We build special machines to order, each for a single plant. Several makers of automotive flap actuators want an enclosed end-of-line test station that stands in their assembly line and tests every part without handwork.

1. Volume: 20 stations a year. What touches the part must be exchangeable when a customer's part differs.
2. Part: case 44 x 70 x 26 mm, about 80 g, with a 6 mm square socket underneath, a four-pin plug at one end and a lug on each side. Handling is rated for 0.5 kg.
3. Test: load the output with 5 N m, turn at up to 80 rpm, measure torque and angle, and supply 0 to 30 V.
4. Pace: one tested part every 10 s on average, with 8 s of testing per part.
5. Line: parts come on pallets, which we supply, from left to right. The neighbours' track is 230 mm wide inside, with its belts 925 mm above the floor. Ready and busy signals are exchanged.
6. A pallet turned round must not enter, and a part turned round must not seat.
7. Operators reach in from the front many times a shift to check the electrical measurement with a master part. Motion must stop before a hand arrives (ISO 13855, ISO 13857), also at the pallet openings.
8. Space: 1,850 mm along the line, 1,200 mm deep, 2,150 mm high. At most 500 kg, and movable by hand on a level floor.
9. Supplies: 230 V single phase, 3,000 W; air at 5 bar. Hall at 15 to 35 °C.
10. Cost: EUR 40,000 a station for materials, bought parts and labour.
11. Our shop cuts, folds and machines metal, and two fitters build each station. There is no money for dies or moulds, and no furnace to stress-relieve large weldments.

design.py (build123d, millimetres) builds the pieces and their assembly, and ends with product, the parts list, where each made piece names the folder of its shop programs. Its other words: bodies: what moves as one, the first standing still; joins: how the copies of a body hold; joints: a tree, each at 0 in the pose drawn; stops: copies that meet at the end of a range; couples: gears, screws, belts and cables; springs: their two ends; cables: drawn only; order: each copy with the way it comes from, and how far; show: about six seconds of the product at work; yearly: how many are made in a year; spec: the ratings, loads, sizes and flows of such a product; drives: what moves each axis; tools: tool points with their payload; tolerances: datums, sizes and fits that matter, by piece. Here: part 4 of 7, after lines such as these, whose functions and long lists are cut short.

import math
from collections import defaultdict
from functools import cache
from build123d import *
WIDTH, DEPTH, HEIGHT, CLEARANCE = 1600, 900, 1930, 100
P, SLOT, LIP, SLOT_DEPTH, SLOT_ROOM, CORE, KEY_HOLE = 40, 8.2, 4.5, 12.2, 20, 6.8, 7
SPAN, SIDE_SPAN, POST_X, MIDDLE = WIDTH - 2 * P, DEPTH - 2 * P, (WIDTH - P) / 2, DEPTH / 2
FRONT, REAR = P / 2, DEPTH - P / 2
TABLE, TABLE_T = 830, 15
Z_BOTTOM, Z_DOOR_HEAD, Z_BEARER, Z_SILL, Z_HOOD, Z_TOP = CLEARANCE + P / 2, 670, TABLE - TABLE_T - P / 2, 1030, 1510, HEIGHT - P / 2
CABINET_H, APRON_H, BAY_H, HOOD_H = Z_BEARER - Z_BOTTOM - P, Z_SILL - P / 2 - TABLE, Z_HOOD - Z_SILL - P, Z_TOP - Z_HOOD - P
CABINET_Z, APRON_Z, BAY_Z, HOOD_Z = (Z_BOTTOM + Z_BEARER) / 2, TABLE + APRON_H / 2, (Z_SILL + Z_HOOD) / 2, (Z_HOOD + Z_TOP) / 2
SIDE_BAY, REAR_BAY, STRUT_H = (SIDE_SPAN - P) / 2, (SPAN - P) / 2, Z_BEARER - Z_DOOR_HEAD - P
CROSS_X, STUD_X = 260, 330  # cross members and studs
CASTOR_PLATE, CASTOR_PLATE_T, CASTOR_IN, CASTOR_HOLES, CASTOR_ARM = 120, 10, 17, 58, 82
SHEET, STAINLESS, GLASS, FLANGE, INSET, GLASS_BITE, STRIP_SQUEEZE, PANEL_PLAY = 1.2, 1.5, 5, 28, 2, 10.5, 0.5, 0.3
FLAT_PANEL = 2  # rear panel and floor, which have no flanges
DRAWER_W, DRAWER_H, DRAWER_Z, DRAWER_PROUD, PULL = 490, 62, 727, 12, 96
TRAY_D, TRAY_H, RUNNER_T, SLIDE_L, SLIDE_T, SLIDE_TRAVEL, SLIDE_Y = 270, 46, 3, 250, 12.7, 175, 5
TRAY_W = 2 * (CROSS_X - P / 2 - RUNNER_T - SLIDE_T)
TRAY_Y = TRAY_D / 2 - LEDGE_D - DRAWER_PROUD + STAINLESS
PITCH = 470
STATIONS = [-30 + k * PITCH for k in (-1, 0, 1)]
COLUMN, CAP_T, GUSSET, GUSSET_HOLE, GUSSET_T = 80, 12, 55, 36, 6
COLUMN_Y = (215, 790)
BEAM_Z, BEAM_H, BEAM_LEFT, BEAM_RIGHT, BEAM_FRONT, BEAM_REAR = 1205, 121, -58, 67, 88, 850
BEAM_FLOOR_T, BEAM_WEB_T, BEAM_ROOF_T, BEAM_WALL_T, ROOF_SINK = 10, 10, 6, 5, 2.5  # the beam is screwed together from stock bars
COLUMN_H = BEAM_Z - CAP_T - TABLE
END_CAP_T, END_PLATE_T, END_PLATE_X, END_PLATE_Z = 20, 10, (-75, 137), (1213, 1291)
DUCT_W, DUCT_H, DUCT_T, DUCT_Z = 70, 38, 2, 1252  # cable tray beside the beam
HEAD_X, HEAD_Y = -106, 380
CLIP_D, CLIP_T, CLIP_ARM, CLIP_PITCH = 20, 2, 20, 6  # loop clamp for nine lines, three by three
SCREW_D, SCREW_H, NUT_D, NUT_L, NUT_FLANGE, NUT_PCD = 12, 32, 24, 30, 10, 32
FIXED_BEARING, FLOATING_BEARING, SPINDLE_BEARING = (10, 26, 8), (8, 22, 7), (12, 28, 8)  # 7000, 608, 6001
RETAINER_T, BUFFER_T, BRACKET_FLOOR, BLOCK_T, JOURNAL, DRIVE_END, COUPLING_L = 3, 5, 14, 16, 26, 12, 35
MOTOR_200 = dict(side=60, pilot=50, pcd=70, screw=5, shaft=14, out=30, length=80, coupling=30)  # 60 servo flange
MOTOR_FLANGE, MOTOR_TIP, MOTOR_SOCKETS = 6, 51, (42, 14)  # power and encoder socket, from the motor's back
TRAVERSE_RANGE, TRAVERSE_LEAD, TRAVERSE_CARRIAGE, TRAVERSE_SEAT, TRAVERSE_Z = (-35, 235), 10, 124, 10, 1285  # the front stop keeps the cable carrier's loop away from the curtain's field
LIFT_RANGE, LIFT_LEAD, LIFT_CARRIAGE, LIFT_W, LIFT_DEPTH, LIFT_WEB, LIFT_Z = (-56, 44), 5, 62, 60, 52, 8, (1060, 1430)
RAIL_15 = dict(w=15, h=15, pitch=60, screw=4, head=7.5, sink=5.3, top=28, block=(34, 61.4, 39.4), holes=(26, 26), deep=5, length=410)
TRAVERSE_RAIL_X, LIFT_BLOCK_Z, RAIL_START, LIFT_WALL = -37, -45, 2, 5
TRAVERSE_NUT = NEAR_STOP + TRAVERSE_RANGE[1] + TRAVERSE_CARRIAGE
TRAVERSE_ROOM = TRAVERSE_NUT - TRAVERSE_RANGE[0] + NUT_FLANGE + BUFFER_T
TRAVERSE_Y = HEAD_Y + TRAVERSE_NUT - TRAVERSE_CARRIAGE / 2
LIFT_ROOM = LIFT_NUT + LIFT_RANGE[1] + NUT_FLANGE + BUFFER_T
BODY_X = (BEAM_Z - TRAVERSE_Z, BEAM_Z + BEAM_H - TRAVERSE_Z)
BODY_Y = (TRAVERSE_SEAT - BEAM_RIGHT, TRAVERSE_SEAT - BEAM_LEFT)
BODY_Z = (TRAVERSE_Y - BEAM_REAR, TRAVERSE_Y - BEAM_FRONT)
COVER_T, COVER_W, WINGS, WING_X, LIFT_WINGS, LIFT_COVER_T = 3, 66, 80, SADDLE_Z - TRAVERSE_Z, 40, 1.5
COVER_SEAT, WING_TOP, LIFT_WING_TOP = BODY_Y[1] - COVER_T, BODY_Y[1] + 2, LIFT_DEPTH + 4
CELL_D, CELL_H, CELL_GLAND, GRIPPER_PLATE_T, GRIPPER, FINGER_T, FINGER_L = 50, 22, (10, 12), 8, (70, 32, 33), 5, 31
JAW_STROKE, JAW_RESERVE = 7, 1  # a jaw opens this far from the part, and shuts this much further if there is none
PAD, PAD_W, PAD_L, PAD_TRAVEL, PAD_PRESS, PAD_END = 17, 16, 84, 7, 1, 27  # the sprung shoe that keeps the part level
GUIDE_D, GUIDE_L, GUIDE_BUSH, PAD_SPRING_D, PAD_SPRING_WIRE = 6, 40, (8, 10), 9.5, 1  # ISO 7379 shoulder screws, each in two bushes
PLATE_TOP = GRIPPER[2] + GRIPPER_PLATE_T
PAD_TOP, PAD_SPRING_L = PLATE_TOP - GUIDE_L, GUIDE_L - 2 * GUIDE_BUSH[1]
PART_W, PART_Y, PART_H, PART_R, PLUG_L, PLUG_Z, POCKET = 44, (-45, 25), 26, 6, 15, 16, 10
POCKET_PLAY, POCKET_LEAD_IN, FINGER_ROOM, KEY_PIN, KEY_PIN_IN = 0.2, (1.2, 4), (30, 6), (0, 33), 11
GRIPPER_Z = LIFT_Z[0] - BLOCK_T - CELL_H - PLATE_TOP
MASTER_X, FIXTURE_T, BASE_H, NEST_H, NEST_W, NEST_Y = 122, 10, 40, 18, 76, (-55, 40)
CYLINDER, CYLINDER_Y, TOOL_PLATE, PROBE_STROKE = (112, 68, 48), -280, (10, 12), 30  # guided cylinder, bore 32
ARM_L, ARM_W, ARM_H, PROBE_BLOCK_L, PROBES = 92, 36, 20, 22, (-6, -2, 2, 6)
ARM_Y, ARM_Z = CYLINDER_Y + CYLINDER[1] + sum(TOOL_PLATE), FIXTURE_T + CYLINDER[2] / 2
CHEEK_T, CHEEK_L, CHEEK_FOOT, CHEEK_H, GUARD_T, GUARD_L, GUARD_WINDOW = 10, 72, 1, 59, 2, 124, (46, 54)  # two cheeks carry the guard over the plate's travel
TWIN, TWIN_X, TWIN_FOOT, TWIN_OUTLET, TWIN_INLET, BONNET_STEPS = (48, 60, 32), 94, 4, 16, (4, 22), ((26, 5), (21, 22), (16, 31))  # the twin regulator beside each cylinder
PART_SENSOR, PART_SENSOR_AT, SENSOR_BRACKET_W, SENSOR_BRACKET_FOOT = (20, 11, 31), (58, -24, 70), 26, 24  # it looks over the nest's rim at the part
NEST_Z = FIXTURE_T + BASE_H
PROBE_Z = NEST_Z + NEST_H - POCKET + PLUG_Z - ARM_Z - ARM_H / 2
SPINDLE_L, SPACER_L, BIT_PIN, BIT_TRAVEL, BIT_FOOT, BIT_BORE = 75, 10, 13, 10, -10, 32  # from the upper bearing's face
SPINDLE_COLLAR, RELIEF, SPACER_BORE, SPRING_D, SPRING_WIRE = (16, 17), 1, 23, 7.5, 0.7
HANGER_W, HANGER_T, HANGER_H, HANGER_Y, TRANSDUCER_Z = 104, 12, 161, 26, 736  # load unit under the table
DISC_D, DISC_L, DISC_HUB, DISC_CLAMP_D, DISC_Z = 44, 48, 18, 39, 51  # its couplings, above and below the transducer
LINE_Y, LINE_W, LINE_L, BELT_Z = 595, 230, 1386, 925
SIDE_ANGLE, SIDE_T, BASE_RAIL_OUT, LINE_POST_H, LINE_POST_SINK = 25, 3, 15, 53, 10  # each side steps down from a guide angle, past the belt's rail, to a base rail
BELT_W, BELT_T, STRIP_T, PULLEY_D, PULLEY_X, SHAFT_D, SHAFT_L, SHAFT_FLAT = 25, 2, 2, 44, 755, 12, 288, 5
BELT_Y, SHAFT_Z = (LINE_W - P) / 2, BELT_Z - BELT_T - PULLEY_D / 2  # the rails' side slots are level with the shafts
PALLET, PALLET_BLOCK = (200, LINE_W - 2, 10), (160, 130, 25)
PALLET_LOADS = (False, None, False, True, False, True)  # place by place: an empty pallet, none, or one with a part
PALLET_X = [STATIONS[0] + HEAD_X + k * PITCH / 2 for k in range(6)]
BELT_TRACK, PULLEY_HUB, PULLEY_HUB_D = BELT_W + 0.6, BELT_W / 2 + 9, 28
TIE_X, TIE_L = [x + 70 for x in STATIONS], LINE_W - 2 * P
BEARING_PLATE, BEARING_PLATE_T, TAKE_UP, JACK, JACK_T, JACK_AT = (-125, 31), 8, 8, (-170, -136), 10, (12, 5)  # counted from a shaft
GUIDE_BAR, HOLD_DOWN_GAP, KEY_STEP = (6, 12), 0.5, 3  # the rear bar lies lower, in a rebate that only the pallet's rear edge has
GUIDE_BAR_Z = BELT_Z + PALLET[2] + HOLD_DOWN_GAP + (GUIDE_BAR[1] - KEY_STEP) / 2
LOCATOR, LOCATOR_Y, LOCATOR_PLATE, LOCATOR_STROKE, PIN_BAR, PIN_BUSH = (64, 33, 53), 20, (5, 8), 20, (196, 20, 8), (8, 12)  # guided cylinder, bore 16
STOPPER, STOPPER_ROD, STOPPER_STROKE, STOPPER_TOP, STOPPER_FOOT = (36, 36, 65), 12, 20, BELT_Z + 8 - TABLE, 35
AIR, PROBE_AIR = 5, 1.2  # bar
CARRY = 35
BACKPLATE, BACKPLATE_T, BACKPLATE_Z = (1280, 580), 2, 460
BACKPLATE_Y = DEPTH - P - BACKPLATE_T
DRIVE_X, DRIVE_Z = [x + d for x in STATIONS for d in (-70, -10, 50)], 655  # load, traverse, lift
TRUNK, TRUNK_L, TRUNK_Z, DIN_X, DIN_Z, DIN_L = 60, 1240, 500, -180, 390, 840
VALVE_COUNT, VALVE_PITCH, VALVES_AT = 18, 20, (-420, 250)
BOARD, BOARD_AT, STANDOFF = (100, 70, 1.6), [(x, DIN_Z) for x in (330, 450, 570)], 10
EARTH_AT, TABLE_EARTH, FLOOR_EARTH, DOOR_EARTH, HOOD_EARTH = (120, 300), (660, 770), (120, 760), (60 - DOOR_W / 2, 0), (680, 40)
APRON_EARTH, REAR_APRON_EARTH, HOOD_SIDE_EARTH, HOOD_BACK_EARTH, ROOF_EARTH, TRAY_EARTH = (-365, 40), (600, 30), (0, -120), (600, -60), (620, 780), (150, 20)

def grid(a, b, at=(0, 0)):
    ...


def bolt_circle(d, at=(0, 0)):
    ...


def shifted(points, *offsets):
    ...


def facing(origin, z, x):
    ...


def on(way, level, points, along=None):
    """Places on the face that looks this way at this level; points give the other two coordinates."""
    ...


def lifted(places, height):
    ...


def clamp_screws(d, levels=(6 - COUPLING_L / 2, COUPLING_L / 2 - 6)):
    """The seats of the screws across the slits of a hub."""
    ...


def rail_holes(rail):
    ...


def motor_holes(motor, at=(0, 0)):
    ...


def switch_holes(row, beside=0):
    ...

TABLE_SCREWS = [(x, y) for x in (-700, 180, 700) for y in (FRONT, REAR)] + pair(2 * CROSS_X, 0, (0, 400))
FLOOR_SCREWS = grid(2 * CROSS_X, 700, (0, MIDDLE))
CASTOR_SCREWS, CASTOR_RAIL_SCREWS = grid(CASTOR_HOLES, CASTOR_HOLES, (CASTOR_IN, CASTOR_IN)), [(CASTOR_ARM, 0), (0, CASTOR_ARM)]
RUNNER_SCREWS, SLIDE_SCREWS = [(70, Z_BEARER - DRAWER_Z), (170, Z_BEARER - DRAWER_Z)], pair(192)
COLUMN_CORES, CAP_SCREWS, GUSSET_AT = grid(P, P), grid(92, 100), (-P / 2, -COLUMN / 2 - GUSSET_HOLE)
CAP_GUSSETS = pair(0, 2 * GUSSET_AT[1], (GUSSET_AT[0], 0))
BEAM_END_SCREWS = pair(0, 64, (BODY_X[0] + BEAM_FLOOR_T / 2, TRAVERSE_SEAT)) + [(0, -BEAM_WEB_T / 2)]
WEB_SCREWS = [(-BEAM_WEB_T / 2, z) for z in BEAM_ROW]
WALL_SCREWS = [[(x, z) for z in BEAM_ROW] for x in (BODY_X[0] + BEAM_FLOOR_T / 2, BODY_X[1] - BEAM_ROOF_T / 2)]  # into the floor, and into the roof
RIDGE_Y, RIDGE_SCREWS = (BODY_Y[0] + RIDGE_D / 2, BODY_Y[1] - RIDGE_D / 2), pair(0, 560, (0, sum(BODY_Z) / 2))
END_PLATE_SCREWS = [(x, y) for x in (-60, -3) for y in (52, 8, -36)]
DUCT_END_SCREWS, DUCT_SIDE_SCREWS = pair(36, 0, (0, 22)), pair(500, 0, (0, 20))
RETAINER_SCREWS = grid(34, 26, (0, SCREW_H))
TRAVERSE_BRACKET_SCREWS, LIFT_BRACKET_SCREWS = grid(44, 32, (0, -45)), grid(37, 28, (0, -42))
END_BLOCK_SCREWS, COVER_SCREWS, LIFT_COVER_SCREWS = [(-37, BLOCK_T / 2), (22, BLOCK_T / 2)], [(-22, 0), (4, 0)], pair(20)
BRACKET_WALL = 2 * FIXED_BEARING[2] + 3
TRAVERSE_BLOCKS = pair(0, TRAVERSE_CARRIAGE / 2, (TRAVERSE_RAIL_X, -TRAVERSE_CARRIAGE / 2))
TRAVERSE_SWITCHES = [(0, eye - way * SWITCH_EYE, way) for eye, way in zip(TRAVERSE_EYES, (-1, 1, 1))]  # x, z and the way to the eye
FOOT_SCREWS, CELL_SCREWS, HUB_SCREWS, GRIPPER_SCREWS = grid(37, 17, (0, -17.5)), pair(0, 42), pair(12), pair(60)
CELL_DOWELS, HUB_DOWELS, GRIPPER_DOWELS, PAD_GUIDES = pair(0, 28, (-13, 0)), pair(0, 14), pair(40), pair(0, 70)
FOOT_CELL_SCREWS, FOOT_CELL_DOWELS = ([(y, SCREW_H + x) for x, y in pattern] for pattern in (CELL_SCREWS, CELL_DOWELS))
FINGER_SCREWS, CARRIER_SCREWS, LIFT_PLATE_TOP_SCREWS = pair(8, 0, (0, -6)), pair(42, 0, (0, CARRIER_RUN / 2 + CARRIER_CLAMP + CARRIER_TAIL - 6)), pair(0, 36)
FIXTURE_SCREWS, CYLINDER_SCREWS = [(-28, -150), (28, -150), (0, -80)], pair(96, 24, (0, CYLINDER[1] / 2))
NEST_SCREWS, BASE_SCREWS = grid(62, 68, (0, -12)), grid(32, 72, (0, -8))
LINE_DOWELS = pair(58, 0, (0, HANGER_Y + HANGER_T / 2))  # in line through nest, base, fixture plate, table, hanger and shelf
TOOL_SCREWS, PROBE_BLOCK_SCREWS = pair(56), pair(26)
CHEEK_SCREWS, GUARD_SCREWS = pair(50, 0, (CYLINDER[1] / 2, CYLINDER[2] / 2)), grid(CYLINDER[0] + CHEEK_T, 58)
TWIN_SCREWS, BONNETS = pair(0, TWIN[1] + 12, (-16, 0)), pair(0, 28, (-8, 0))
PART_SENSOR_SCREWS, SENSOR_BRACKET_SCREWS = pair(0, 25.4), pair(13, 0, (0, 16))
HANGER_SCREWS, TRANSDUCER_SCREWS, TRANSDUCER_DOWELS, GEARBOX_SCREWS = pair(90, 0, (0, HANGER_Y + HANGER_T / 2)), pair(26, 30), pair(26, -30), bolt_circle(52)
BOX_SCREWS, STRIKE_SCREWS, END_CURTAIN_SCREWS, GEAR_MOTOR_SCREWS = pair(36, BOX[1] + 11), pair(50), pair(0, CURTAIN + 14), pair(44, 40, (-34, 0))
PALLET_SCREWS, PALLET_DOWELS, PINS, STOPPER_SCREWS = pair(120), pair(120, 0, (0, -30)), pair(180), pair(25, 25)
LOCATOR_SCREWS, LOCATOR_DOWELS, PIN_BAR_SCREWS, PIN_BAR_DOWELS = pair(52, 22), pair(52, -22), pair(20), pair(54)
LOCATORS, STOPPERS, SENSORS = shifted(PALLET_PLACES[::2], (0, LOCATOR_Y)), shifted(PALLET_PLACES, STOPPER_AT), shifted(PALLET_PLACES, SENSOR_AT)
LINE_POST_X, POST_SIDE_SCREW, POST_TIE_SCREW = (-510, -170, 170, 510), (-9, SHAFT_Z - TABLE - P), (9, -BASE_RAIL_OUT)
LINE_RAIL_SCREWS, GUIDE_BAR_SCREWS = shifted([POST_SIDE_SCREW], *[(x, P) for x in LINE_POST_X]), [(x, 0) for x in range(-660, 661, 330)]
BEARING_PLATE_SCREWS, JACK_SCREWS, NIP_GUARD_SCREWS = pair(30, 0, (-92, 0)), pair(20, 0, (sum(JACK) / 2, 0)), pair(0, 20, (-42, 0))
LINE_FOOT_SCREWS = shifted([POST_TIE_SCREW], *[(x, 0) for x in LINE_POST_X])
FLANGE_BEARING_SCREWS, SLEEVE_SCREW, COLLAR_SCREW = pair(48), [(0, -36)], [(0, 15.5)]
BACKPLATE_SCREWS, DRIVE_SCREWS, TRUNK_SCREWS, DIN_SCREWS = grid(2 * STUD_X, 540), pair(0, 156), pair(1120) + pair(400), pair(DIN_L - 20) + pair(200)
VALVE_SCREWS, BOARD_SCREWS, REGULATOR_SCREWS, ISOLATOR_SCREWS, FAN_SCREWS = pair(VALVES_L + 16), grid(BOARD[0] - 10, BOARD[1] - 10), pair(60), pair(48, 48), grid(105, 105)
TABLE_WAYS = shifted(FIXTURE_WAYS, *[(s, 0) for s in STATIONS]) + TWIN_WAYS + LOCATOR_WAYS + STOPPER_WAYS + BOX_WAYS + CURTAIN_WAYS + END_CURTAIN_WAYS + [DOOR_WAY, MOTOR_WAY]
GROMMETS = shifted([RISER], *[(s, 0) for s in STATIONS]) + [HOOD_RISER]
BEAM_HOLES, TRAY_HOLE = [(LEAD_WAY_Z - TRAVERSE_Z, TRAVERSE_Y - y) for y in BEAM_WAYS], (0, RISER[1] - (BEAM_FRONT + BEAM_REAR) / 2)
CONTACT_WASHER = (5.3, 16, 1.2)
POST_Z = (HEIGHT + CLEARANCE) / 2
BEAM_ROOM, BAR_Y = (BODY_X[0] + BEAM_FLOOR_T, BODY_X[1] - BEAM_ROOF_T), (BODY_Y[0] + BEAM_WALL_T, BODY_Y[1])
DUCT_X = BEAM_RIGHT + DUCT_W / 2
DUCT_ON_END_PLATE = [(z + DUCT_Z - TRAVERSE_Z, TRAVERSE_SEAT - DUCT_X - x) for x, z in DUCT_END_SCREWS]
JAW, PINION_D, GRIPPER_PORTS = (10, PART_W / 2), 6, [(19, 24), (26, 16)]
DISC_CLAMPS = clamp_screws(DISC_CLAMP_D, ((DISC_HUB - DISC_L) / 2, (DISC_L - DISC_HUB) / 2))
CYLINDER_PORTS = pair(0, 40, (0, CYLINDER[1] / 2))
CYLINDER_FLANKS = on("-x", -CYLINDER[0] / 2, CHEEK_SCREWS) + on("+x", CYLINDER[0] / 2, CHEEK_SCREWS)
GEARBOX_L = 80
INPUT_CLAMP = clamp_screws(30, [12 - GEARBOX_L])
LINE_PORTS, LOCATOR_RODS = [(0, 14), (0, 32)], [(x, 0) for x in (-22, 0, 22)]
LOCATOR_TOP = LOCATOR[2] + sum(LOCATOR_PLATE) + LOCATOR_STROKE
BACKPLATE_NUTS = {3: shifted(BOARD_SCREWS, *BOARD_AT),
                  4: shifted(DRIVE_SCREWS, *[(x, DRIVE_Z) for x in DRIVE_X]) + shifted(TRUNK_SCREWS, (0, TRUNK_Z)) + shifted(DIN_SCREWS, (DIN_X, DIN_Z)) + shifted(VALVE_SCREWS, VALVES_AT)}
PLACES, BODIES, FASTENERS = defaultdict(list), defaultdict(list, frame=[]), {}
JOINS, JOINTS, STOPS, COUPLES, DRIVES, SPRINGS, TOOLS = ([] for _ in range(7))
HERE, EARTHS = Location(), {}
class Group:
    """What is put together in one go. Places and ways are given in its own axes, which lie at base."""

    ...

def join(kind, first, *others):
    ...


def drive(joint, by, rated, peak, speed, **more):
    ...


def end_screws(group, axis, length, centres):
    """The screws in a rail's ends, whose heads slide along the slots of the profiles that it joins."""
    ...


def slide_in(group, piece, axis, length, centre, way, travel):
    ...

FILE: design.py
def fit_base_frame(bench):
    bearers = [(0, y, z) for y in (FRONT, REAR) for z in (Z_BOTTOM, Z_BEARER)] + [(0, FRONT, Z_DOOR_HEAD)]
    bench.put_all("Bearer rail", [Pos(*centre) for centre in bearers])
    for k, way in ((-1, "-x"), (1, "+x")):
        for z in (Z_BOTTOM, Z_BEARER):
            slide_in(bench, "Cross rail", "y", SIDE_SPAN, (k * CROSS_X, MIDDLE, z), way, 560)
        slide_in(bench, "Stud", "z", CABINET_H, (k * STUD_X, REAR, CABINET_Z), way, 480)
        slide_in(bench, "Strut", "z", STRUT_H, (k * STUD_X, FRONT, (Z_DOOR_HEAD + Z_BEARER) / 2), way, 480)
    end_screws(bench, "x", SPAN, bearers)
    for piece, y in (("Front post", FRONT), ("Rear post", REAR)):
        bench.put_all(piece, [Pos(x, y, POST_Z) for x in (-POST_X, POST_X)], "+z", 750)
    for x in (-POST_X, POST_X):
        for z in (Z_BOTTOM, Z_BEARER):
            slide_in(bench, "Cross rail", "y", SIDE_SPAN, (x, MIDDLE, z), "+z", HEIGHT + P - z)
    for k, corner in enumerate([(-POST_X, FRONT), (POST_X, FRONT), (POST_X, REAR), (-POST_X, REAR)]):
        under = Pos(*corner, CLEARANCE) * Rot(0, 0, 90 * k)
        slots = [under * facing((*p, 0), "-z", along) for p, along in zip(CASTOR_RAIL_SCREWS, ("+x", "+y"))]
        bench.hammer_nuts(6, slots)
        bench.put("Castor plate", under, "-z")
        bench.screws(6, 20, lifted(slots, CASTOR_PLATE_T))
        bench.screws(8, 16, on("-z", CLEARANCE - 5, [corner]), "Button")
        seat_at = (under * Pos(CASTOR_IN, CASTOR_IN, -CASTOR_PLATE_T)).position
        bench.unit(dict.fromkeys(("Castor body", "Castor wheel", "Castor foot")), Pos(seat_at), "-z")
        bench.screws(6, 14, [under * s for s in on("-z", -CASTOR_PLATE_T - 6, CASTOR_SCREWS)])


DIN_UNITS = {"Breaker": ((36, 85, 75), [-560]), "Contactor": ((45, 80, 90), [-500, -440]), "Control supply": ((63, 125, 120), [-380]), "Safety relay": ((45, 100, 118), [-320]),
             "Controller": ((145, 90, 85), [-210]), "Measuring module": ((70, 100, 75), [-100]), "Conveyor driver": ((25, 100, 110), [-40]), "Terminal strip": ((60, 70, 75), [20]),
             "Drive terminals": ((70, 70, 75), [90]), "Control terminals": ((40, 70, 75), [150]), "Conveyor supply": ((40, 110, 110), [200])}
ON_BACKPLATE = facing((0, BACKPLATE_Y, 0), "-y", "+x")
FLOOR_Z, FRAME_EARTH = CLEARANCE + P + FLAT_PANEL, facing((EARTH_AT[0], REAR, CLEARANCE + P), "+z", "-x")
COMPUTER, COMPUTER_AT, TEST_SUPPLY, TEST_SUPPLY_AT = (330, 400, 180), (280, 400), (240, 340, 160), (-260, 400)


def earth_screw(group, name, place, travel=20):
    """The washer's teeth cut through the anodising."""
    group.fit("Contact washer", [place], 20)
    group.fit("Ring terminal", lifted([place], CONTACT_WASHER[2]), 20)
    group.screws(5, 12, lifted([place], CONTACT_WASHER[2] + 1), "Button", travel=travel)
    EARTHS[name] = group.base * place * Pos(0, 0, CONTACT_WASHER[2])


def cable_clips(group, places, length):
    group.fit("Cable clip", places, 30)
    group.screws(5, length, lifted(places, CLIP_T), "Button")


def earth_stud(group, sheet, at, turn, side=HERE, t=SHEET):
    """Pressed in before painting: its head lies flush under the paint, and its thread is masked."""
    head = Pos(*at) * side
    place = head * Pos(0, 0, t) * Rot(0, 0, turn)
    join("press", *group.step([group.copy("Earth stud", head)], "-z", 20, head), sheet)
    group.fit("Ring terminal", [place], 20)
    group.fit("Nut M5", lifted([place], 1), 15)
    EARTHS[sheet] = group.base * place


def fit_cabinet(bench):
    slots = on("+z", CLEARANCE + P, FLOOR_SCREWS, "+y")
    bench.hammer_nuts(5, slots)
    g = Group("cabinet floor", Pos(0, 0, CLEARANCE + P))
    floor = g.put("Cabinet floor")
    earth_stud(g, floor, FLOOR_EARTH, 180, t=FLAT_PANEL)
    bench.take(g, "+x", WIDTH)
    bench.screws(5, 12, lifted(slots, FLAT_PANEL), "Button")
    g = Group("backplate", ON_BACKPLATE)
    plate = g.put("Backplate", Pos(0, BACKPLATE_Z))
    for m, places in BACKPLATE_NUTS.items():
        for nut in g.fit(f"Clinch nut M{m}", on("-z", -BACKPLATE_T, places), 10):
            join("press", nut, plate)
    for piece, places, pattern, lug, length in (("Servo drive", [(x, DRIVE_Z) for x in DRIVE_X], DRIVE_SCREWS, 4, 10), ("Wiring duct", [(0, TRUNK_Z)], TRUNK_SCREWS, 2, 8),
                                                ("Valve terminal", [VALVES_AT], VALVE_SCREWS, 8, 16), ("DIN rail", [(DIN_X, DIN_Z)], DIN_SCREWS, 1, 8)):
        g.put_all(piece, on("+z", 0, places))
        g.screws(4, length, on("+z", lug, shifted(pattern, *places)), "Button")
    for piece, (_, xs) in DIN_UNITS.items():
        for name in g.put_all(piece, [Pos(x, DIN_Z) for x in xs]):
            join("snap", name, "DIN rail-1")
    join("snap", g.put("Duct lid", Pos(0, TRUNK_Z)), "Wiring duct-1")
    earth_screw(g, "backplate", Pos(*EARTH_AT) * Rot(0, 0, 180))
    g.fit("Nut M5", on("-z", -BACKPLATE_T, [EARTH_AT]), 15)
    g.fit("Standoff", on("+z", 0, shifted(BOARD_SCREWS, *BOARD_AT)), 20)
    g.put_all("Shunt board", on("+z", STANDOFF, BOARD_AT))
    g.screws(3, 6, on("+z", STANDOFF + BOARD[2], shifted(BOARD_SCREWS, *BOARD_AT)), "Button")
    slots = on("-y", DEPTH - P, shifted(BACKPLATE_SCREWS, (0, BACKPLATE_Z)), "+z")
    bench.hammer_nuts(5, slots)
    bench.take(g, path=[[0, -60, 0], [WIDTH, 0, 0]])
    bench.screws(5, 12, lifted(slots, BACKPLATE_T), "Button", travel=200)
    bench.hammer_nuts(5, [FRAME_EARTH])
    earth_screw(bench, "frame", FRAME_EARTH)
    for piece, at in (("Computer", COMPUTER_AT), ("Test supply", TEST_SUPPLY_AT)):
        join("rests", bench.step([bench.copy(piece, Pos(*at, FLOOR_Z))], path=[[0, 0, 20], [0, -700, 0]])[0], floor)


def fit_drawer(bench):
    """The tray with its slides and their plates, before the table covers them."""
    g = Group("drawer", Pos(0, 0, DRAWER_Z))
    g.put("Drawer tray", Pos(0, TRAY_Y, -TRAY_H / 2), body="drawer")
    slots = []
    for k, out, inward in ((-1, "-x", "+x"), (1, "+x", "-x")):
        side, holes = k * (CROSS_X - P / 2), shifted(SLIDE_SCREWS, (SLIDE_Y, 0))
        g.unit({"Slide cabinet rail": None, "Slide drawer rail": "drawer"}, facing((side - k * RUNNER_T, SLIDE_Y, 0), "+z", inward), out)
        g.screws(4, 8, on(inward, k * (TRAY_W / 2 - STAINLESS), holes), "Button", "drawer")
        g.put("Runner plate", Pos(side - k * RUNNER_T / 2, 0, 0), out)
        g.screws(4, 8, on(out, side, holes), "Button")
        slots += on(inward, side, shifted(RUNNER_SCREWS, (0, DRAWER_Z)))
    bench.hammer_nuts(5, slots)
    bench.take(g, path=[[0, 300, 0], [0, 0, -300]])
    bench.screws(5, 12, lifted(slots, RUNNER_T), "Button")
    g.joint("drawer", "slide", "frame", (0, 0, 0), "-y", (0, SLIDE_TRAVEL))  # the slides have the outer stop, and the detent that keeps it shut


def fit_table(bench):
    slots = [facing((x, y, TABLE - TABLE_T), "+z", "+x" if y in (FRONT, REAR) else "+y") for x, y in TABLE_SCREWS]
    bench.hammer_nuts(6, slots)
    g = Group("table")
    table = g.put("Table", Pos(0, 0, TABLE))
    for grommet in g.put_all("Grommet", on("+z", TABLE, GROMMETS)) + g.put_all("Small grommet", on("+z", TABLE, TABLE_WAYS)):
        join("snap", grommet, table)
    g.dowels("Long dowel", on("+z", TABLE, shifted(LINE_DOWELS, *[(x + HEAD_X, HEAD_Y) for x in STATIONS])), TABLE_T + 12, table)
    g.dowels("Small dowel", on("+z", TABLE, shifted(LOCATOR_DOWELS, *LOCATORS)), 5, table)
    earth_screw(g, "table", facing((*TABLE_EARTH, TABLE - TABLE_T), "-z", "-x"))
    bench.take(g, "+z", HEIGHT - TABLE + P)
    bench.screws(6, 16, lifted(slots, 6))


LINE_SIDES = [Pos(0, LINE_Y, TABLE) * Rot(0, 0, turn) * Pos(0, -LINE_W / 2, 0) for turn in (0, 180)]


def conveyor_frame():
    """The rails with their ties and slide strips, on posts and base rails, and the guide angles."""
    line = Group("conveyor")
    rails = line.put_all("Conveyor rail", [Pos(0, LINE_Y + y, SHAFT_Z) for y in (-BELT_Y, BELT_Y)])
    for x in TIE_X:
        slide_in(line, "Conveyor tie", "y", TIE_L, (x, LINE_Y, SHAFT_Z), "+x", LINE_L / 2 + P - x)
    for rail, side in zip(rails, LINE_SIDES):
        join("snap", line.put("Slide strip", side * facing((0, P / 2, SHAFT_Z + P / 2 - TABLE), "+x", "-y")), rail)
        line.hammer_nuts(5, [side * s for s in on("-y", 0, LINE_RAIL_SCREWS)])
        line.hammer_nuts(6, [side * s for s in on("-y", 0, [(k * (PULLEY_X + x), SHAFT_Z - TABLE) for x, _ in BEARING_PLATE_SCREWS for k in (-1, 1)])])
    for k in (-1, 1):
        line.hammer_nuts(5, [shaft_end(-1, k) * s for s in on("+z", 0, JACK_SCREWS)])
    for k, side in enumerate(LINE_SIDES, 1):
        line.step([line.copy("Conveyor post", side * Pos(x, 0, P)) for x in LINE_POST_X], "-y", 60, side)
        line.screws(5, 25, [side * s for s in on("-y", LINE_POST_SINK - SIDE_ANGLE, LINE_RAIL_SCREWS)], travel=45)
        g = Group(f"base rail {k}", side)
        g.put("Base rail", Pos(0, -BASE_RAIL_OUT, P / 2))
        g.hammer_nuts(6, on("+z", P, LINE_FOOT_SCREWS) + on("-z", 0, LINE_FOOT_SCREWS))
        line.take(g, "-z")
        line.put("Conveyor side", side * Pos(0, 0, P + LINE_POST_H) * Rot(0, 0, 180))
        line.screws(6, 65, [side * s for s in on("+z", P + LINE_POST_H + SIDE_T, LINE_FOOT_SCREWS)])
    return line


def shaft_end(end, side):
    """On a shaft's axis in the conveyor's outer face: z looks outward, and x toward the nearer end."""
    return facing((end * PULLEY_X, LINE_Y + side * LINE_W / 2, SHAFT_Z), "+y" if side > 0 else "-y", "+x" if end > 0 else "-x")


def fit_bearing_plates(line, side):
    for end in (-1, 1):
        g = Group(f"bearing plate {len(PLACES['Bearing plate']) + 1}", shaft_end(end, side))
        g.put("Bearing plate")
        g.put("Nip guard", way="-z")
        g.screws(4, 20, on("+z", BEARING_PLATE_T, NIP_GUARD_SCREWS))
        line.take(g, "+z", 100, g.base)
        line.screws(6, 16, [g.base * s for s in on("+z", BEARING_PLATE_T, BEARING_PLATE_SCREWS)], "Button")
    g = Group(f"jack {len(PLACES['Jack block']) + 1}", shaft_end(-1, side))
    g.put("Jack block")
    g.fit("Nut M5", on("-x", JACK[0], [JACK_AT]), 15)
    g.screws(5, 60, on("-x", BEARING_PLATE[0] - 60, [JACK_AT]), "Hexagon")
    line.take(g, "+z", 60, g.base)
    line.screws(5, 20, [g.base * s for s in on("+z", JACK_T, JACK_SCREWS)])


def fit_conveyor(bench):
    line = conveyor_frame()
    fit_bearing_plates(line, -1)
    shafts, pulleys = {}, {}
    for body, x in (("conveyor", PULLEY_X), ("conveyor idler", -PULLEY_X)):
        g = Group(body + " shaft", Pos(x, LINE_Y, SHAFT_Z), body)
        shafts[body] = g.put("Conveyor shaft")
        if x > 0:
            motor = g.unit({"Gear motor case": "frame", "Gear motor sleeve": body}, HERE, "+y", 200)
            g.screws(5, 6, on("+z", SHAFT_FLAT + 6, SLEEVE_SCREW), "Set")
        for k, way in ((-1, "-y"), (1, "+y")):
            pulleys[body] = g.put("Pulley", facing((0, k * BELT_Y, 0), "+y" if k < 0 else "-y", "+z"), way, 80)
            g.screws(5, 8, on("+z", SHAFT_FLAT + 8, [(0, k * (BELT_Y - PULLEY_HUB))]), "Set")
        line.take(g, path=[[0, (SHAFT_L - LINE_W) / 2, 0], [math.copysign(250, x), 0, 0]])
        g.joint(body, "hinge", "frame", (0, 0, 0), "+y")
    fit_bearing_plates(line, 1)
    for body, x in (("conveyor", PULLEY_X), ("conveyor idler", -PULLEY_X)):
        for k, way in ((-1, "-y"), (1, "+y")):
            place = facing((x, LINE_Y + k * (LINE_W / 2 + BEARING_PLATE_T), SHAFT_Z), way, "+x" if k < 0 else "-x")
            line.unit({"Flange bearing housing": None, "Flange bearing ring": body}, place, way)
            line.screws(4, 4, [place * s for s in on("+y", SHAFT_FLAT + 4, COLLAR_SCREW)], "Set", body)
            line.screws(6, 12, [place * s for s in on("+z", 6, FLANGE_BEARING_SCREWS)])
    belts = line.step([line.copy("Belt", Pos(0, LINE_Y + y, SHAFT_Z)) for y in (-BELT_Y, BELT_Y)], in_place="wound")
    bench.take(line, "+z", 300)
    bench.screws(6, 25, [side * s for side in LINE_SIDES for s in on("-z", -TABLE_T, LINE_FOOT_SCREWS)])
    bench.screws(6, 25, on("-z", TABLE - TABLE_T, shifted(GEAR_MOTOR_SCREWS, (PULLEY_X, LINE_Y))))
    drive("conveyor", motor, 2.5, 2.5, 360)  # held by the driver's current limit: 109 N at the belts, below the 140 N that a hand bears
    COUPLES.append({"follows": "conveyor idler", "drive": "conveyor", "between": [pulleys["conveyor idler"], pulleys["conveyor"]], "belt": belts[1]})


def put_part(group, place, way="+z", case=None, output=None):
    return group.unit({"Actuator": case, "Actuator output": output}, place, way)[0]

def fit_pallets(bench):
    """The belts carry them by friction from stopper to stopper and out at the line's end, and slip under those that wait."""
    top, run = PALLET[2] + PALLET_BLOCK[2], len(STATIONS) * PITCH
    free = {f"locator {n}": -LOCATOR_STROKE for n, _ in enumerate(LOCATORS, 1)} | {f"stopper {n}": -STOPPER_STROKE for n, _ in enumerate(STOPPERS, 1)}
    pallets = [(x, loaded) for x, loaded in zip(PALLET_X, PALLET_LOADS) if loaded is not None]
    for k, (x, loaded) in enumerate(pallets):
        g = Group(f"pallet {k + 1}", Pos(x, LINE_Y, BELT_Z), f"pallet {k + 1}")
        plate = g.put("Pallet plate")
        g.dowels("Pin bush", on("+z", PALLET[2], shifted(PINS, (0, LOCATOR_Y))), PALLET[2], plate)
        g.dowels("Dowel", on("+z", PALLET[2], PALLET_DOWELS), PALLET[2] - 1, plate)
        holder = g.put("Pallet block", Pos(0, 0, PALLET[2]))
        g.screws(6, 25, on("+z", top - 9, PALLET_SCREWS), travel=65)
        g.dowels("Key pin", on("+z", top, [KEY_PIN]), KEY_PIN_IN, holder)
        if loaded:
            join("rests", put_part(g, Pos(0, 0, top - POCKET)), holder)
        bench.take(g)
        first = free | {f"pallet {ahead + 1}": run for ahead in range(k + 1, len(pallets))}
        g.joint(g.body, "slide", "frame", (0, 0, 0), "+x", (0, run), comes_out=True, after=first)
    for side, turn in zip(LINE_SIDES, (0, 180)):
        holes = side * Pos(0, 0, GUIDE_BAR_Z - TABLE)
        bench.put("Guide bar", holes * Rot(0, turn, 0) * Pos(0, GUIDE_BAR[0] / 2, KEY_STEP / 2))
        bench.screws(4, 8, [holes * s for s in on("-y", -SIDE_T, GUIDE_BAR_SCREWS)], "Button")


def fit_stopper(bench, n):
    """It halts a pallet by its front edge, and lets it go only when the next place is free; the sensor sees the pallet's underside."""
    body = f"stopper {n}"
    g = Group(body, Pos(*STOPPERS[n - 1], TABLE))
    cylinder = g.unit({"Stopper body": None, "Stopper rod": body})
    g.fit("Air elbow", on("-y", -STOPPER[1] / 2, LINE_PORTS, "-x"), 20)
    bench.take(g, "+z", 100)
    bench.screws(4, 45, [g.base * s for s in on("+z", STOPPER_FOOT, STOPPER_SCREWS)], travel=80)
    sight = Pos(*SENSORS[n - 1], TABLE)
    bench.put("Pallet sensor", sight, travel=100)
    bench.fit("Sensor nut", [sight * s for s in on("+z", 0, [(0, 0)]) + on("-z", -TABLE_T, [(0, 0)])], 40)
    g.joint(body, "slide", "frame", (0, 0, STOPPER[2]), "+z", (-STOPPER_STROKE, 0))
    drive(body, cylinder, air_force(20), air_force(20), 100)


def fit_locator(bench, n):
    """Two pins on a guided cylinder draw the halted pallet to within 0.05 of its place."""
    body = f"locator {n}"
    g = Group(body, Pos(*LOCATORS[n - 1], TABLE))
    cylinder = g.unit({"Locator body": None, "Locator rod": body})
    bar = g.put("Pin bar", Pos(0, 0, LOCATOR_TOP), body=body)
    top = LOCATOR_TOP + PIN_BAR[2]
    g.dowels("Small dowel", on("+z", top, PIN_BAR_DOWELS), PIN_BAR[2] + 5, bar, body)
    g.screws(4, 10, on("+z", top - 4.5, PIN_BAR_SCREWS), body=body)
    g.dowels("Locating pin", on("+z", top, PINS), 0, bar, body)
    g.fit("Air elbow", on("-y", -LOCATOR[1] / 2, LINE_PORTS), 20)
    bench.take(g, "+z", 150)
    bench.screws(4, 25, [g.base * s for s in on("-z", -TABLE_T, LOCATOR_SCREWS)])
    g.joint(body, "slide", "frame", (0, 0, LOCATOR[2]), "+z", (-LOCATOR_STROKE, 0))
    drive(body, cylinder, air_force(16), air_force(16), 100)


def air_force(bore_d, bar=AIR):
    return bar / 10 * math.pi * bore_d**2 / 4


def bearing(g, name, place, way, body, shaft=None, housing=None, outer_body=None, travel=45):
    inner, outer = g.unit({f"Bearing {name} inner ring": body, f"Bearing {name} outer ring": outer_body}, place, way, travel)
    if housing:
        join("press", outer, housing)
    if shaft:
        join("press", inner, shaft)
    return inner


def fit_spindle(g, n, base):
    """The bearings are pressed on the spindle first; the cartridge then goes into the nest's base by its outer rings. With the nest off, the pin can be driven out to change the bit."""
    spindle_body, bit_body, width = f"spindle {n}", f"bit {n}", SPINDLE_BEARING[2]
    s = Group(spindle_body, g.base * Pos(0, 0, -SPACER_L), spindle_body)
    spindle = s.put("Spindle")
    bearing(s, "6001", Pos(0, 0, -width), "-z", spindle_body, spindle, base, "frame", SPINDLE_L + 10)
    s.put("Bearing spacer", Pos(0, 0, -width - SPACER_L), "-z", SPINDLE_L, "frame")
    bearing(s, "6001", Pos(0, 0, -2 * width - SPACER_L), "-z", spindle_body, spindle, base, "frame", SPINDLE_L)
    join("snap", s.put("Circlip 12", Pos(0, 0, -2 * width - SPACER_L - 1), "-z", 70), spindle)
    spring = s.put("Bit spring", Pos(0, 0, -BIT_BORE))
    bit = s.put("Bit", body=bit_body)
    pin = s.put("Cross pin", facing((-SPINDLE_COLLAR[0] / 2, 0, BIT_PIN), "+x", "+z"), "+x", 25, bit_body)
    join("press", pin, bit)
    g.take(s, "+z", SPINDLE_L + 10)
    g.put("Bearing spacer", Pos(0, 0, -SPACER_L))
    g.joint(spindle_body, "hinge", "frame", (0, 0, 0), "+z")
    g.joint(bit_body, "slide", spindle_body, (0, 0, 0), "+z", (-BIT_TRAVEL, 0))
    STOPS.extend({"joint": bit_body, "at": at, "between": [pin, spindle]} for at in (-BIT_TRAVEL, 0))
    SPRINGS.append({"copy": spring, "from": [spindle_body, g.point(0, 0, -BIT_BORE)], "to": [bit_body, g.point(0, 0, BIT_FOOT)]})


DOORWAY = [[0, 0, -170], [0, -480, 0]]  # the way out through the cabinet's doors


def fit_regulator(bench, place):
    bench.put("Twin regulator", place)
    bench.screws(4, 12, [place * s for s in on("+z", TWIN_FOOT, TWIN_SCREWS)], travel=70)


def fit_part_sensor(bench, name, place, hand):
    g = Group(name + " sensor", place)
    g.put("Sensor bracket")
    g.put("Part sensor", Pos(0, -PART_SENSOR[1] / 2, PART_SENSOR_AT[2]) * Rot(0, 0, 90 + 90 * hand), "-y")
    g.screws(3, 10, on("+y", GUARD_T, shifted(PART_SENSOR_SCREWS, (0, PART_SENSOR_AT[2]))), "Button")
    bench.take(g, "+z", 100)
    bench.screws(4, 12, [place * s for s in on("+z", GUARD_T, SENSOR_BRACKET_SCREWS)], "Button")


def fit_fixture(bench, body, x, spindle=None):
    at, hand = Pos(x, HEAD_Y, TABLE), 1 if spindle else -1  # hand: the side on which the column stands
    plate = bench.put("Fixture plate", at)
    bench.screws(6, 16, [at * s for s in on("+z", FIXTURE_T - 6.5, FIXTURE_SCREWS)], travel=45)
    g = Group(body + " nest", at * Pos(0, 0, NEST_Z))
    base = g.put("Nest base")
    if spindle:
        fit_spindle(g, spindle, base)
    else:
        bench.dowels("Dowel", [at * s for s in on("+z", FIXTURE_T, LINE_DOWELS)], FIXTURE_T - 1, plate)
    g.dowels("Dowel", on("+z", 0, LINE_DOWELS), 10, base)
    bench.take(g, "+z", 120)
    bench.screws(6, 40, [g.base * s for s in on("+z", -9, BASE_SCREWS)], travel=55)
    nest = bench.put("Nest", g.base)
    bench.screws(4, 20, [g.base * s for s in on("+z", NEST_H - 4.5, NEST_SCREWS)], travel=30)
    bench.dowels("Key pin", [g.base * Pos(*KEY_PIN, NEST_H)], KEY_PIN_IN, nest)
    if spindle:
        bench.screws(4, 16, [Pos(x, HEAD_Y, 0) * DISC_HUBS[1] * DISC_CLAMPS[1]], body=f"spindle {spindle}", travel=70, then=DOORWAY)
    else:  # This master proves the supply, the shunt board and the bus. The master for torque and angle comes on a pallet, like any part.
        join("rests", put_part(bench, g.base * Pos(0, 0, NEST_H - POCKET)), nest)
    g = Group(body, at)
    cylinder = g.unit({"Guided cylinder body": None, "Guided cylinder plate": body}, Pos(0, CYLINDER_Y, FIXTURE_T))
    g.fit("Air elbow", [s * Rot(0, 0, 90 + 90 * hand) for s in on("+z", FIXTURE_T + CYLINDER[2], shifted(CYLINDER_PORTS, (0, CYLINDER_Y)))], 20)
    g.put("Probe arm", Pos(0, ARM_Y, ARM_Z), "+y", body=body)
    g.screws(6, 20, on("+y", ARM_Y + 10, shifted(TOOL_SCREWS, (0, ARM_Z))), body=body)
    holder_at = Pos(0, ARM_Y + ARM_L - PROBE_BLOCK_L / 2, ARM_Z + ARM_H / 2)
    holder = g.put("Probe block", holder_at, body=body)
    g.screws(4, 45, [holder_at * s for s in on("+z", PROBE_Z + 7, PROBE_BLOCK_SCREWS)], body=body)
    for probe in g.fit("Spring probe", [holder_at * s for s in on("+y", PROBE_BLOCK_L / 2, [(u, PROBE_Z) for u in PROBES])], 30, body):
        join("press", probe, holder)
    middle = Pos(0, CYLINDER_Y + CYLINDER[1] / 2, 0)
    for turn, way, flank in ((180, "-x", CYLINDER_FLANKS[:2]), (0, "+x", CYLINDER_FLANKS[2:])):
        g.put("Cylinder cheek", middle * Rot(0, 0, turn) * Pos(CYLINDER[0] / 2, 0, 0), way)
        g.screws(6, 12, [Pos(0, CYLINDER_Y, FIXTURE_T) * s for s in lifted(flank, CHEEK_T - 6.5)])
    bench.take(g, "+z", 100)
    bench.screws(6, 50, [at * s for s in on("+z", FIXTURE_T + CYLINDER[2] - 7, shifted(CYLINDER_SCREWS, (0, CYLINDER_Y)))])
    bench.put("Slide guard", at * middle * Pos(0, 0, CHEEK_H))
    bench.screws(3, 10, [at * middle * s for s in on("+z", CHEEK_H + GUARD_T, GUARD_SCREWS)], "Button")
    fit_regulator(bench, at * middle * Pos(-hand * TWIN_X, 0, 0) * Rot(0, 0, 90 - 90 * hand))
    fit_part_sensor(bench, body, at * Pos(hand * PART_SENSOR_AT[0], PART_SENSOR_AT[1], 0), hand)
    g.joint(body, "slide", "frame", (0, ARM_Y, ARM_Z), "+y", (0, PROBE_STROKE))
    drive(body, cylinder, air_force(32, PROBE_AIR), air_force(32, PROBE_AIR), 100)  # 97 N, below the 140 N that a hand bears


GEARBOX_Z = TABLE - TABLE_T - HANGER_H - HANGER_T
DISC_HUBS = [Pos(0, 0, TRANSDUCER_Z + z) * Rot(0, 0, 180) for z in (-DISC_Z, DISC_Z)]


def fit_load_unit(bench, n, x):
    spindle, rotor = f"spindle {n}", f"load rotor {n}"
    g = Group(f"load unit {n}", Pos(x + HEAD_X, HEAD_Y, 0))
    hanger = g.put("Load hanger", Pos(0, 0, TABLE - TABLE_T))
    g.dowels("Dowel", on("-z", GEARBOX_Z + HANGER_T, LINE_DOWELS), 10, hanger)
    g.put("Load shelf", Pos(0, 0, GEARBOX_Z + HANGER_T), "-z")
    g.screws(6, 20, on("-z", GEARBOX_Z + 6.5, HANGER_SCREWS))
    _, output, sun = g.unit({"Gearbox case": None, "Gearbox output": spindle, "Gearbox input": rotor}, Pos(0, 0, GEARBOX_Z), "-z")
    g.screws(5, 20, on("+z", GEARBOX_Z + HANGER_T, GEARBOX_SCREWS))
    motor = g.unit({"Servo 200 W case": None, "Servo 200 W rotor": rotor}, Pos(0, 0, GEARBOX_Z - GEARBOX_L) * Rot(0, 0, 90), "-z")
    g.screws(5, 16, on("-z", GEARBOX_Z - GEARBOX_L - MOTOR_FLANGE, motor_holes(MOTOR_200)))
    g.screws(3, 10, [Pos(0, 0, GEARBOX_Z) * s for s in INPUT_CLAMP], body=rotor, travel=45)
    lower = g.put("Lower disc coupling", DISC_HUBS[0], body=spindle)
    shaft = g.unit({"Transducer case": None, "Transducer shaft": spindle}, Pos(0, 0, TRANSDUCER_Z))[1]
    upper = g.put("Upper disc coupling", DISC_HUBS[1], body=spindle)
    g.dowels("Small dowel", on("+y", HANGER_Y + HANGER_T, shifted(TRANSDUCER_DOWELS, (0, TRANSDUCER_Z))), HANGER_T + 5, hanger)
    g.screws(4, 16, [hub * s for hub in DISC_HUBS for s in DISC_CLAMPS][:3], body=spindle, travel=40)  # the fourth follows the spindle
    g.screws(4, 20, on("+y", HANGER_Y + HANGER_T, shifted(TRANSDUCER_SCREWS, (0, TRANSDUCER_Z))))
    bench.take(g, path=DOORWAY)
    bench.screws(6, 20, [g.base * s for s in on("+z", TABLE - 6.5, HANGER_SCREWS)])
    join("clamp", sun, motor[1])
    join("clamp", lower, output, shaft)
    join("clamp", upper, shaft, f"Spindle-{n}")
    g.joint(rotor, "hinge", "frame", (0, 0, GEARBOX_Z - GEARBOX_L), "+z")
    COUPLES.append({"follows": rotor, "drive": spindle, "ratio": 10, "between": [sun, output], "unit": True})
    drive(spindle, motor, 5, 10, 480)  # the peak is limited to the transducer's range


def servo_end(g, kind, motor, rotor, bracket, inners, screw):
    """Lock nut, coupling and motor, behind the fixed bearings."""
    face = -MOTOR_TIP - motor["out"]
    for inner in inners:
        join("press", inner, screw)  # a close push fit, which the lock nut clamps
    g.put("Lock nut", Pos(0, SCREW_H, -2 * FIXED_BEARING[2]), "-z", 80, rotor)
    hub = Pos(0, SCREW_H, -(JOURNAL + DRIVE_END + MOTOR_TIP) / 2)
    coupling = g.put(f"{kind} coupling", hub, "-z", 80, rotor)
    name = "Servo 200 W" if motor is MOTOR_200 else "Servo 100 W"
    parts = g.unit({f"{name} case": None, f"{name} rotor": rotor}, Pos(0, SCREW_H, face) * Rot(0, 0, 180 * (motor is MOTOR_200)), "-z")
    g.screws(motor["screw"], 14, on("-z", face - MOTOR_FLANGE, motor_holes(motor, (0, SCREW_H))))
    g.screws(3, 10, [hub * s for s in clamp_screws(motor["coupling"])], body=rotor, travel=30)
    join("clamp", coupling, screw, parts[1])
    if motor is MOTOR_200:
        for plug in g.put_all("Motor plug", [Pos(0, SCREW_H, face - motor["length"] + z) * Rot(0, 0, 180) for z in MOTOR_SOCKETS], "-x", 20):
            join("press", parts[0], plug)
    return parts


def screw_drive(kind, n, base, body, nut_body, nut_z, end_piece, room, motor, lead, torque, speed, sense, **more):
    """Bracket, bearings, ball screw with its carriage, coupling and motor. The floating bearing is pressed on while an anvil still reaches the screw's drive end."""
    axis = f"{kind.lower()} {n}"
    rotor = f"{kind.lower()} screw {n}"
    g = Group(axis + " drive", base, body)
    bracket = g.put(f"{kind} bracket")
    inners = [bearing(g, "7000", Pos(0, SCREW_H, -k * FIXED_BEARING[2]), "+z", rotor, housing=bracket) for k in (2, 1)]
    retainer = g.put("Retainer")
    g.screws(3, 10, on("+z", RETAINER_T, RETAINER_SCREWS), "Button")
    buffer = g.put("Buffer", Pos(0, SCREW_H, RETAINER_T))
    join("glue", buffer, retainer)
    s = Group(rotor, base, nut_body)
    screw, nut = s.step([s.copy(f"{kind} screw", Pos(0, SCREW_H, 0), rotor), s.copy(f"{kind} nut", Pos(0, SCREW_H, nut_z))])
    carriage = s.put(f"{kind} carriage", Pos(0, 0, nut_z), "-z", nut_z + 50)
    s.screws(4, 16, on("+z", nut_z + NUT_FLANGE - 4.5, bolt_circle(NUT_PCD, (0, SCREW_H))))
    g.take(s)
    far = floating_end(g, end_piece, room, rotor, screw)
    parts = servo_end(g, kind, motor, rotor, bracket, inners, screw)
    g.joint(rotor, "hinge", body, (0, SCREW_H, 0), "+z")
    COUPLES.append({"follows": rotor, "drive": axis, "ratio": sense * 360 / lead, "between": [screw, nut], "unit": True})
    force = 0.9 * 2 * math.pi * torque / (lead / 1000)
    drive(axis, parts, force, 3 * force, speed, **more)
    return g, nut, carriage, buffer, far


def floating_end(g, piece, room, rotor, screw):
    block_group = Group(f"{rotor} end", g.base, g.body)
    housing = block_group.put(piece, Pos(0, 0, room))
    if piece == "Lift foot":
        block_group.dowels("Small dowel", on("+z", room + BLOCK_T, FOOT_CELL_DOWELS), 5, housing)
    buffer = block_group.put("Buffer", Pos(0, SCREW_H, room - BUFFER_T), "-z")
    join("glue", buffer, housing)
    g.take(block_group)
    bearing(g, "608", Pos(0, SCREW_H, room + 4), "+z", rotor, screw)
    join("snap", g.put("Circlip 8", Pos(0, SCREW_H, room + 4 + FLOATING_BEARING[2]), body=rotor), screw)
    return buffer


def fit_guide(g, kind, rail, x, blocks, block_body, length):
    """The rail is pushed against its shoulder. The carriage is tightened on the blocks with its nut run up to the fixed bearing."""
    _, *riders = g.step([g.copy(f"{kind} rail", Pos(x, 0, RAIL_START)), *[g.copy(f"{kind} guide block", Pos(x, 0, z), block_body) for z in blocks]], "+y", 80)
    holes = shifted(rail_holes(rail), (x, RAIL_START))
    covered = [hole for hole in holes if any(abs(hole[1] - z) < (rail["block"][1] + rail["head"]) / 2 for z in blocks)]
    rolled_aside = dict.fromkeys(riders, [rail["length"] / 3 * v for v in g.way("-z")])
    g.screws(rail["screw"], length, on("+y", rail["h"] - rail["sink"], [hole for hole in holes if hole not in covered]))
    g.screws(rail["screw"], length, on("+y", rail["h"] - rail["sink"], covered), aside=rolled_aside)


def traverse_axes(x):
    return facing((x + TRAVERSE_SEAT, TRAVERSE_Y, TRAVERSE_Z), "-y", "+z")


def fit_columns(bench, n, x):
    for y in COLUMN_Y:
        g = Group(f"column {n} at {y}", Pos(x, y, 0))
        g.put("Column", Pos(0, 0, TABLE + COLUMN_H / 2))
        g.put("Column cap" if y == COLUMN_Y[0] else "Rear column cap", Pos(0, 0, BEAM_Z - CAP_T))
        g.screws(8, 20, on("+z", BEAM_Z - 7, COLUMN_CORES), "Button")
        if y == COLUMN_Y[0]:
            slots = on("-y", -COLUMN / 2, [(GUSSET_AT[0], z) for z in (TABLE + GUSSET_HOLE, BEAM_Z - CAP_T - GUSSET_HOLE)], "+z")
            slots += on("+y", COLUMN / 2, [(GUSSET_AT[0], BEAM_Z - CAP_T - GUSSET_HOLE)], "+z")
            g.hammer_nuts(6, slots)
            g.put("Gusset", Pos(GUSSET_AT[0], COLUMN / 2, BEAM_Z - CAP_T) * Rot(180, 0, 0), "+y")
            g.put_all("Gusset", [Pos(GUSSET_AT[0], -COLUMN / 2, z) * Rot(0, turn, 0) for z, turn in ((TABLE, 0), (BEAM_Z - CAP_T, 180))], "-y")
            g.screws(6, 16, lifted(slots, GUSSET_T) + on("-z", BEAM_Z - CAP_T - GUSSET_T, CAP_GUSSETS), travel=80)
        bench.take(g, "+z", 150)
        bench.screws(8, 30, on("-z", TABLE - TABLE_T, shifted(COLUMN_CORES, (x, y))))
    bench.screws(6, 16, on("+z", TABLE + GUSSET_T, shifted([GUSSET_AT], (x, COLUMN_Y[0]))), travel=120)


def beam(n, base):
    """Web, floor, roof with its ridges, and wall."""
    g = Group(f"beam {n}", base)
    g.put("Traverse body")
    g.put("Beam floor", way="-x")
    g.screws(5, 14, on("-x", BODY_X[0] + 5.5, WEB_SCREWS))
    roof = Group(f"beam roof {n}", base)
    roof.put("Beam roof")
    for y in RIDGE_Y:
        roof.put("Beam ridge", Pos(BODY_X[1], y, 0), "+x")
        roof.screws(4, 12, on("-x", BEAM_ROOM[1], shifted(RIDGE_SCREWS, (y, 0))), "Button")
    g.take(roof, "+x")
    g.screws(4, 12, on("+x", BODY_X[1] - ROOF_SINK, WEB_SCREWS), "Button")
    wall = g.put("Beam wall", way="-y")
    g.screws(3, 12, on("-y", BODY_Y[0], sum(WALL_SCREWS, [])))
    for grommet, place in zip(("Plug grommet", "Beam grommet"), on("-y", BODY_Y[0], BEAM_HOLES)):
        join("snap", *g.fit(grommet, [place], 20), wall)
    return g


def fit_traverse(bench, n, x):
    body, base = f"traverse {n}", traverse_axes(x)
    g = beam(n, base)
    fit_guide(g, "Traverse", RAIL_15, TRAVERSE_RAIL_X, [TRAVERSE_NUT + z for _, z in TRAVERSE_BLOCKS], body, 20)
    g.put_all("Limit switch", [Pos(u, 0, z) * Rot(0, 90 - 90 * way, 0) for u, z, way in TRAVERSE_SWITCHES], "+y", 80)
    g.screws(3, 14, on("+y", 7, switch_holes(TRAVERSE_SWITCHES)))
    inside, nut, carriage, near, far = screw_drive("Traverse", n, base, "frame", body, TRAVERSE_NUT, "End block", TRAVERSE_ROOM, MOTOR_200, TRAVERSE_LEAD, 0.64, 250, 1)
    g.take(inside, "+y", 90)
    g.screws(5, 25, on("+y", BRACKET_FLOOR, TRAVERSE_BRACKET_SCREWS + shifted(END_BLOCK_SCREWS, (0, TRAVERSE_ROOM))))
    g.screws(4, 20, on("+y", 44, shifted(grid(*RAIL_15["holes"], (0, TRAVERSE_NUT)), *TRAVERSE_BLOCKS)), body=body)
    g.put("Traverse cover", Pos(0, COVER_SEAT, 0), "+y")
    g.screws(4, 10, on("+y", BODY_Y[1], shifted(COVER_SCREWS, (0, -BRACKET_WALL / 2), (0, TRAVERSE_ROOM + BLOCK_T / 2))), "Button")
    g.put("Rear cap", Pos(0, 0, BODY_Z[0]), "-z")
    g.screws(4, 12, on("-z", BODY_Z[0] - COVER_T, BEAM_END_SCREWS), "Button")
    g.put("Front cap", Pos(0, 0, BODY_Z[1]))
    g.screws(4, 25, on("+z", BODY_Z[1] + END_CAP_T - 4.5, BEAM_END_SCREWS))
    tray = base.inverse() * Pos(x + DUCT_X, (BEAM_FRONT + BEAM_REAR) / 2, DUCT_Z)
    sheet = g.put("Cable tray", tray, "-y")
    join("snap", *g.fit("Tray grommet", [tray * Pos(*TRAY_HOLE, DUCT_T)], 60), sheet)
    g.screws(4, 8, [tray * s for s in on("+x", DUCT_T - DUCT_W / 2, DUCT_SIDE_SCREWS)], "Button")
    earth_screw(g, f"beam {n}", tray * facing((DUCT_T - DUCT_W / 2, *TRAY_EARTH), "+x", "+y"), DUCT_W + 20)
    front = BODY_Z[1] + END_CAP_T
    g.put("End plate", Pos(0, 0, front))
    g.screws(5, 14, on("+z", front + END_PLATE_T - 5.5, END_PLATE_SCREWS + DUCT_ON_END_PLATE))
    g.fit("Nut M5", on("-z", front - DUCT_T, DUCT_ON_END_PLATE), 15)
    bench.take(g)
    bench.screws(6, 20, on("-z", BEAM_Z - CAP_T, shifted(CAP_SCREWS, *[(x, y) for y in COLUMN_Y])))  # tightened while the head holds a setting master in the nest, then in a pinned pallet
    g.joint(body, "slide", "frame", (TRAVERSE_RAIL_X, RAIL_15["top"], TRAVERSE_NUT - TRAVERSE_CARRIAGE / 2), "-z", TRAVERSE_RANGE, after={f"lift {n}": CARRY})
    STOPS.extend({"joint": body, "at": at, "between": meet} for at, meet in zip(TRAVERSE_RANGE, ([nut, far], [carriage, near])))


JAWS = {"gripper": (HERE, "+x"), "second jaw": (Rot(0, 0, 180), "-x")}


def gripper(n, x):
    """Load cell, gripper and sprung shoe."""
    lift, shoe = f"lift {n}", f"pad {n}"
    g = Group(f"hand {n}", Pos(x + HEAD_X, HEAD_Y, GRIPPER_Z), lift)
    plate = g.put("Gripper plate", Pos(0, 0, GRIPPER[2]))
    for k in (2, 1):
        g.dowels("Guide bush", on("+z", PLATE_TOP, PAD_GUIDES), k * GUIDE_BUSH[1], plate)
    g.dowels("Small dowel", on("+z", PLATE_TOP, HUB_DOWELS) + on("-z", GRIPPER[2], GRIPPER_DOWELS), 5, plate)
    g.put("Load cell", Pos(0, 0, PLATE_TOP))
    g.screws(4, 12, on("-z", GRIPPER[2] + 4.5, HUB_SCREWS))
    case, pinion, *jaws = g.step([g.copy("Gripper body"), g.copy("Gripper pinion", body=f"pinion {n}"), *[g.copy("Gripper jaw", turn, f"{jaw} {n}") for jaw, (turn, _) in JAWS.items()]], "-z")
    g.screws(4, 16, on("+z", PLATE_TOP, GRIPPER_SCREWS))
    springs = g.put_all("Pad spring", on("+z", PAD_TOP, PAD_GUIDES), "-z")
    pad = g.put("Pressing pad", HERE, "-z", body=shoe)
    guides = g.fit("Shoulder screw", on("+z", PAD_TOP, PAD_GUIDES), GUIDE_L + 15, shoe)
    g.joint(shoe, "slide", lift, (0, 0, 0), "+z", (0, PAD_TRAVEL))
    STOPS.extend([{"joint": shoe, "at": 0, "between": [guides[0], plate]}, {"joint": shoe, "at": PAD_TRAVEL, "between": [pad, case]}])
    SPRINGS.extend({"copy": spring, "from": [shoe, g.point(*at, PAD_TOP)], "to": [lift, g.point(*at, PAD_TOP + PAD_SPRING_L)]} for spring, at in zip(springs, PAD_GUIDES))
    for jaw, (_, way) in JAWS.items():
        g.joint(f"{jaw} {n}", "slide", lift, (0, 0, 0), way, (-JAW_RESERVE, JAW_STROKE))
    g.joint(f"pinion {n}", "hinge", lift, (0, 0, 8), "-z")
    feed = math.pi * PINION_D / 360
    COUPLES.append({"follows": f"pinion {n}", "drive": f"gripper {n}", "ratio": 1 / feed, "between": [pinion, jaws[0]], "unit": True})
    COUPLES.append({"follows": f"second jaw {n}", "drive": f"pinion {n}", "ratio": feed, "between": [jaws[1], pinion], "unit": True})
    drive(f"gripper {n}", (case, jaws[0]), 60, 60, 50)
    TOOLS.append({"on": case, "at": g.point(0, 0, -PAD), "payload_kg": 0.5})
    return g, pad


def fit_hand(head, n, x):
    """The hand goes on the lift's foot; then come the part and the fingers."""
    g, pad = gripper(n, x)
    hand = head.base.inverse() * g.base
    head.take(g, "-z")
    head.screws(4, 25, [hand * s for s in on("-z", PLATE_TOP + 5, CELL_SCREWS)], body=g.body, travel=95)
    held = put_part(head, hand * Pos(0, 0, -PAD - PART_H), "-z", f"part {n}", f"part output {n}")
    for jaw, (turn, way) in JAWS.items():
        head.put("Finger", hand * turn * Pos(JAW[1], 0, 0), way, body=f"{jaw} {n}")
        head.screws(3, 12, [hand * turn * s for s in on("+x", JAW[1] + FINGER_T, FINGER_SCREWS)], body=f"{jaw} {n}")
    # The shut fingers squeeze the part, with its lugs in their windows. Let go, it is free and lies in nest or pallet by its weight
    g.joint(f"part {n}", "slide", f"pad {n}", (0, 0, -PAD), "-z", (0, PART_H), comes_out=True, after={f"gripper {n}": JAW_STROKE}, holds_by="load")
    STOPS.append({"joint": f"part {n}", "at": 0, "between": [held, pad]})
    g.joint(f"part output {n}", "hinge", f"part {n}", (0, 0, -PAD - PART_H), "+z")


def lift_axes(x):
    return facing((x + HEAD_X - SCREW_H, HEAD_Y, LIFT_Z[0] + LIFT_ROOM), "-z", "+y")
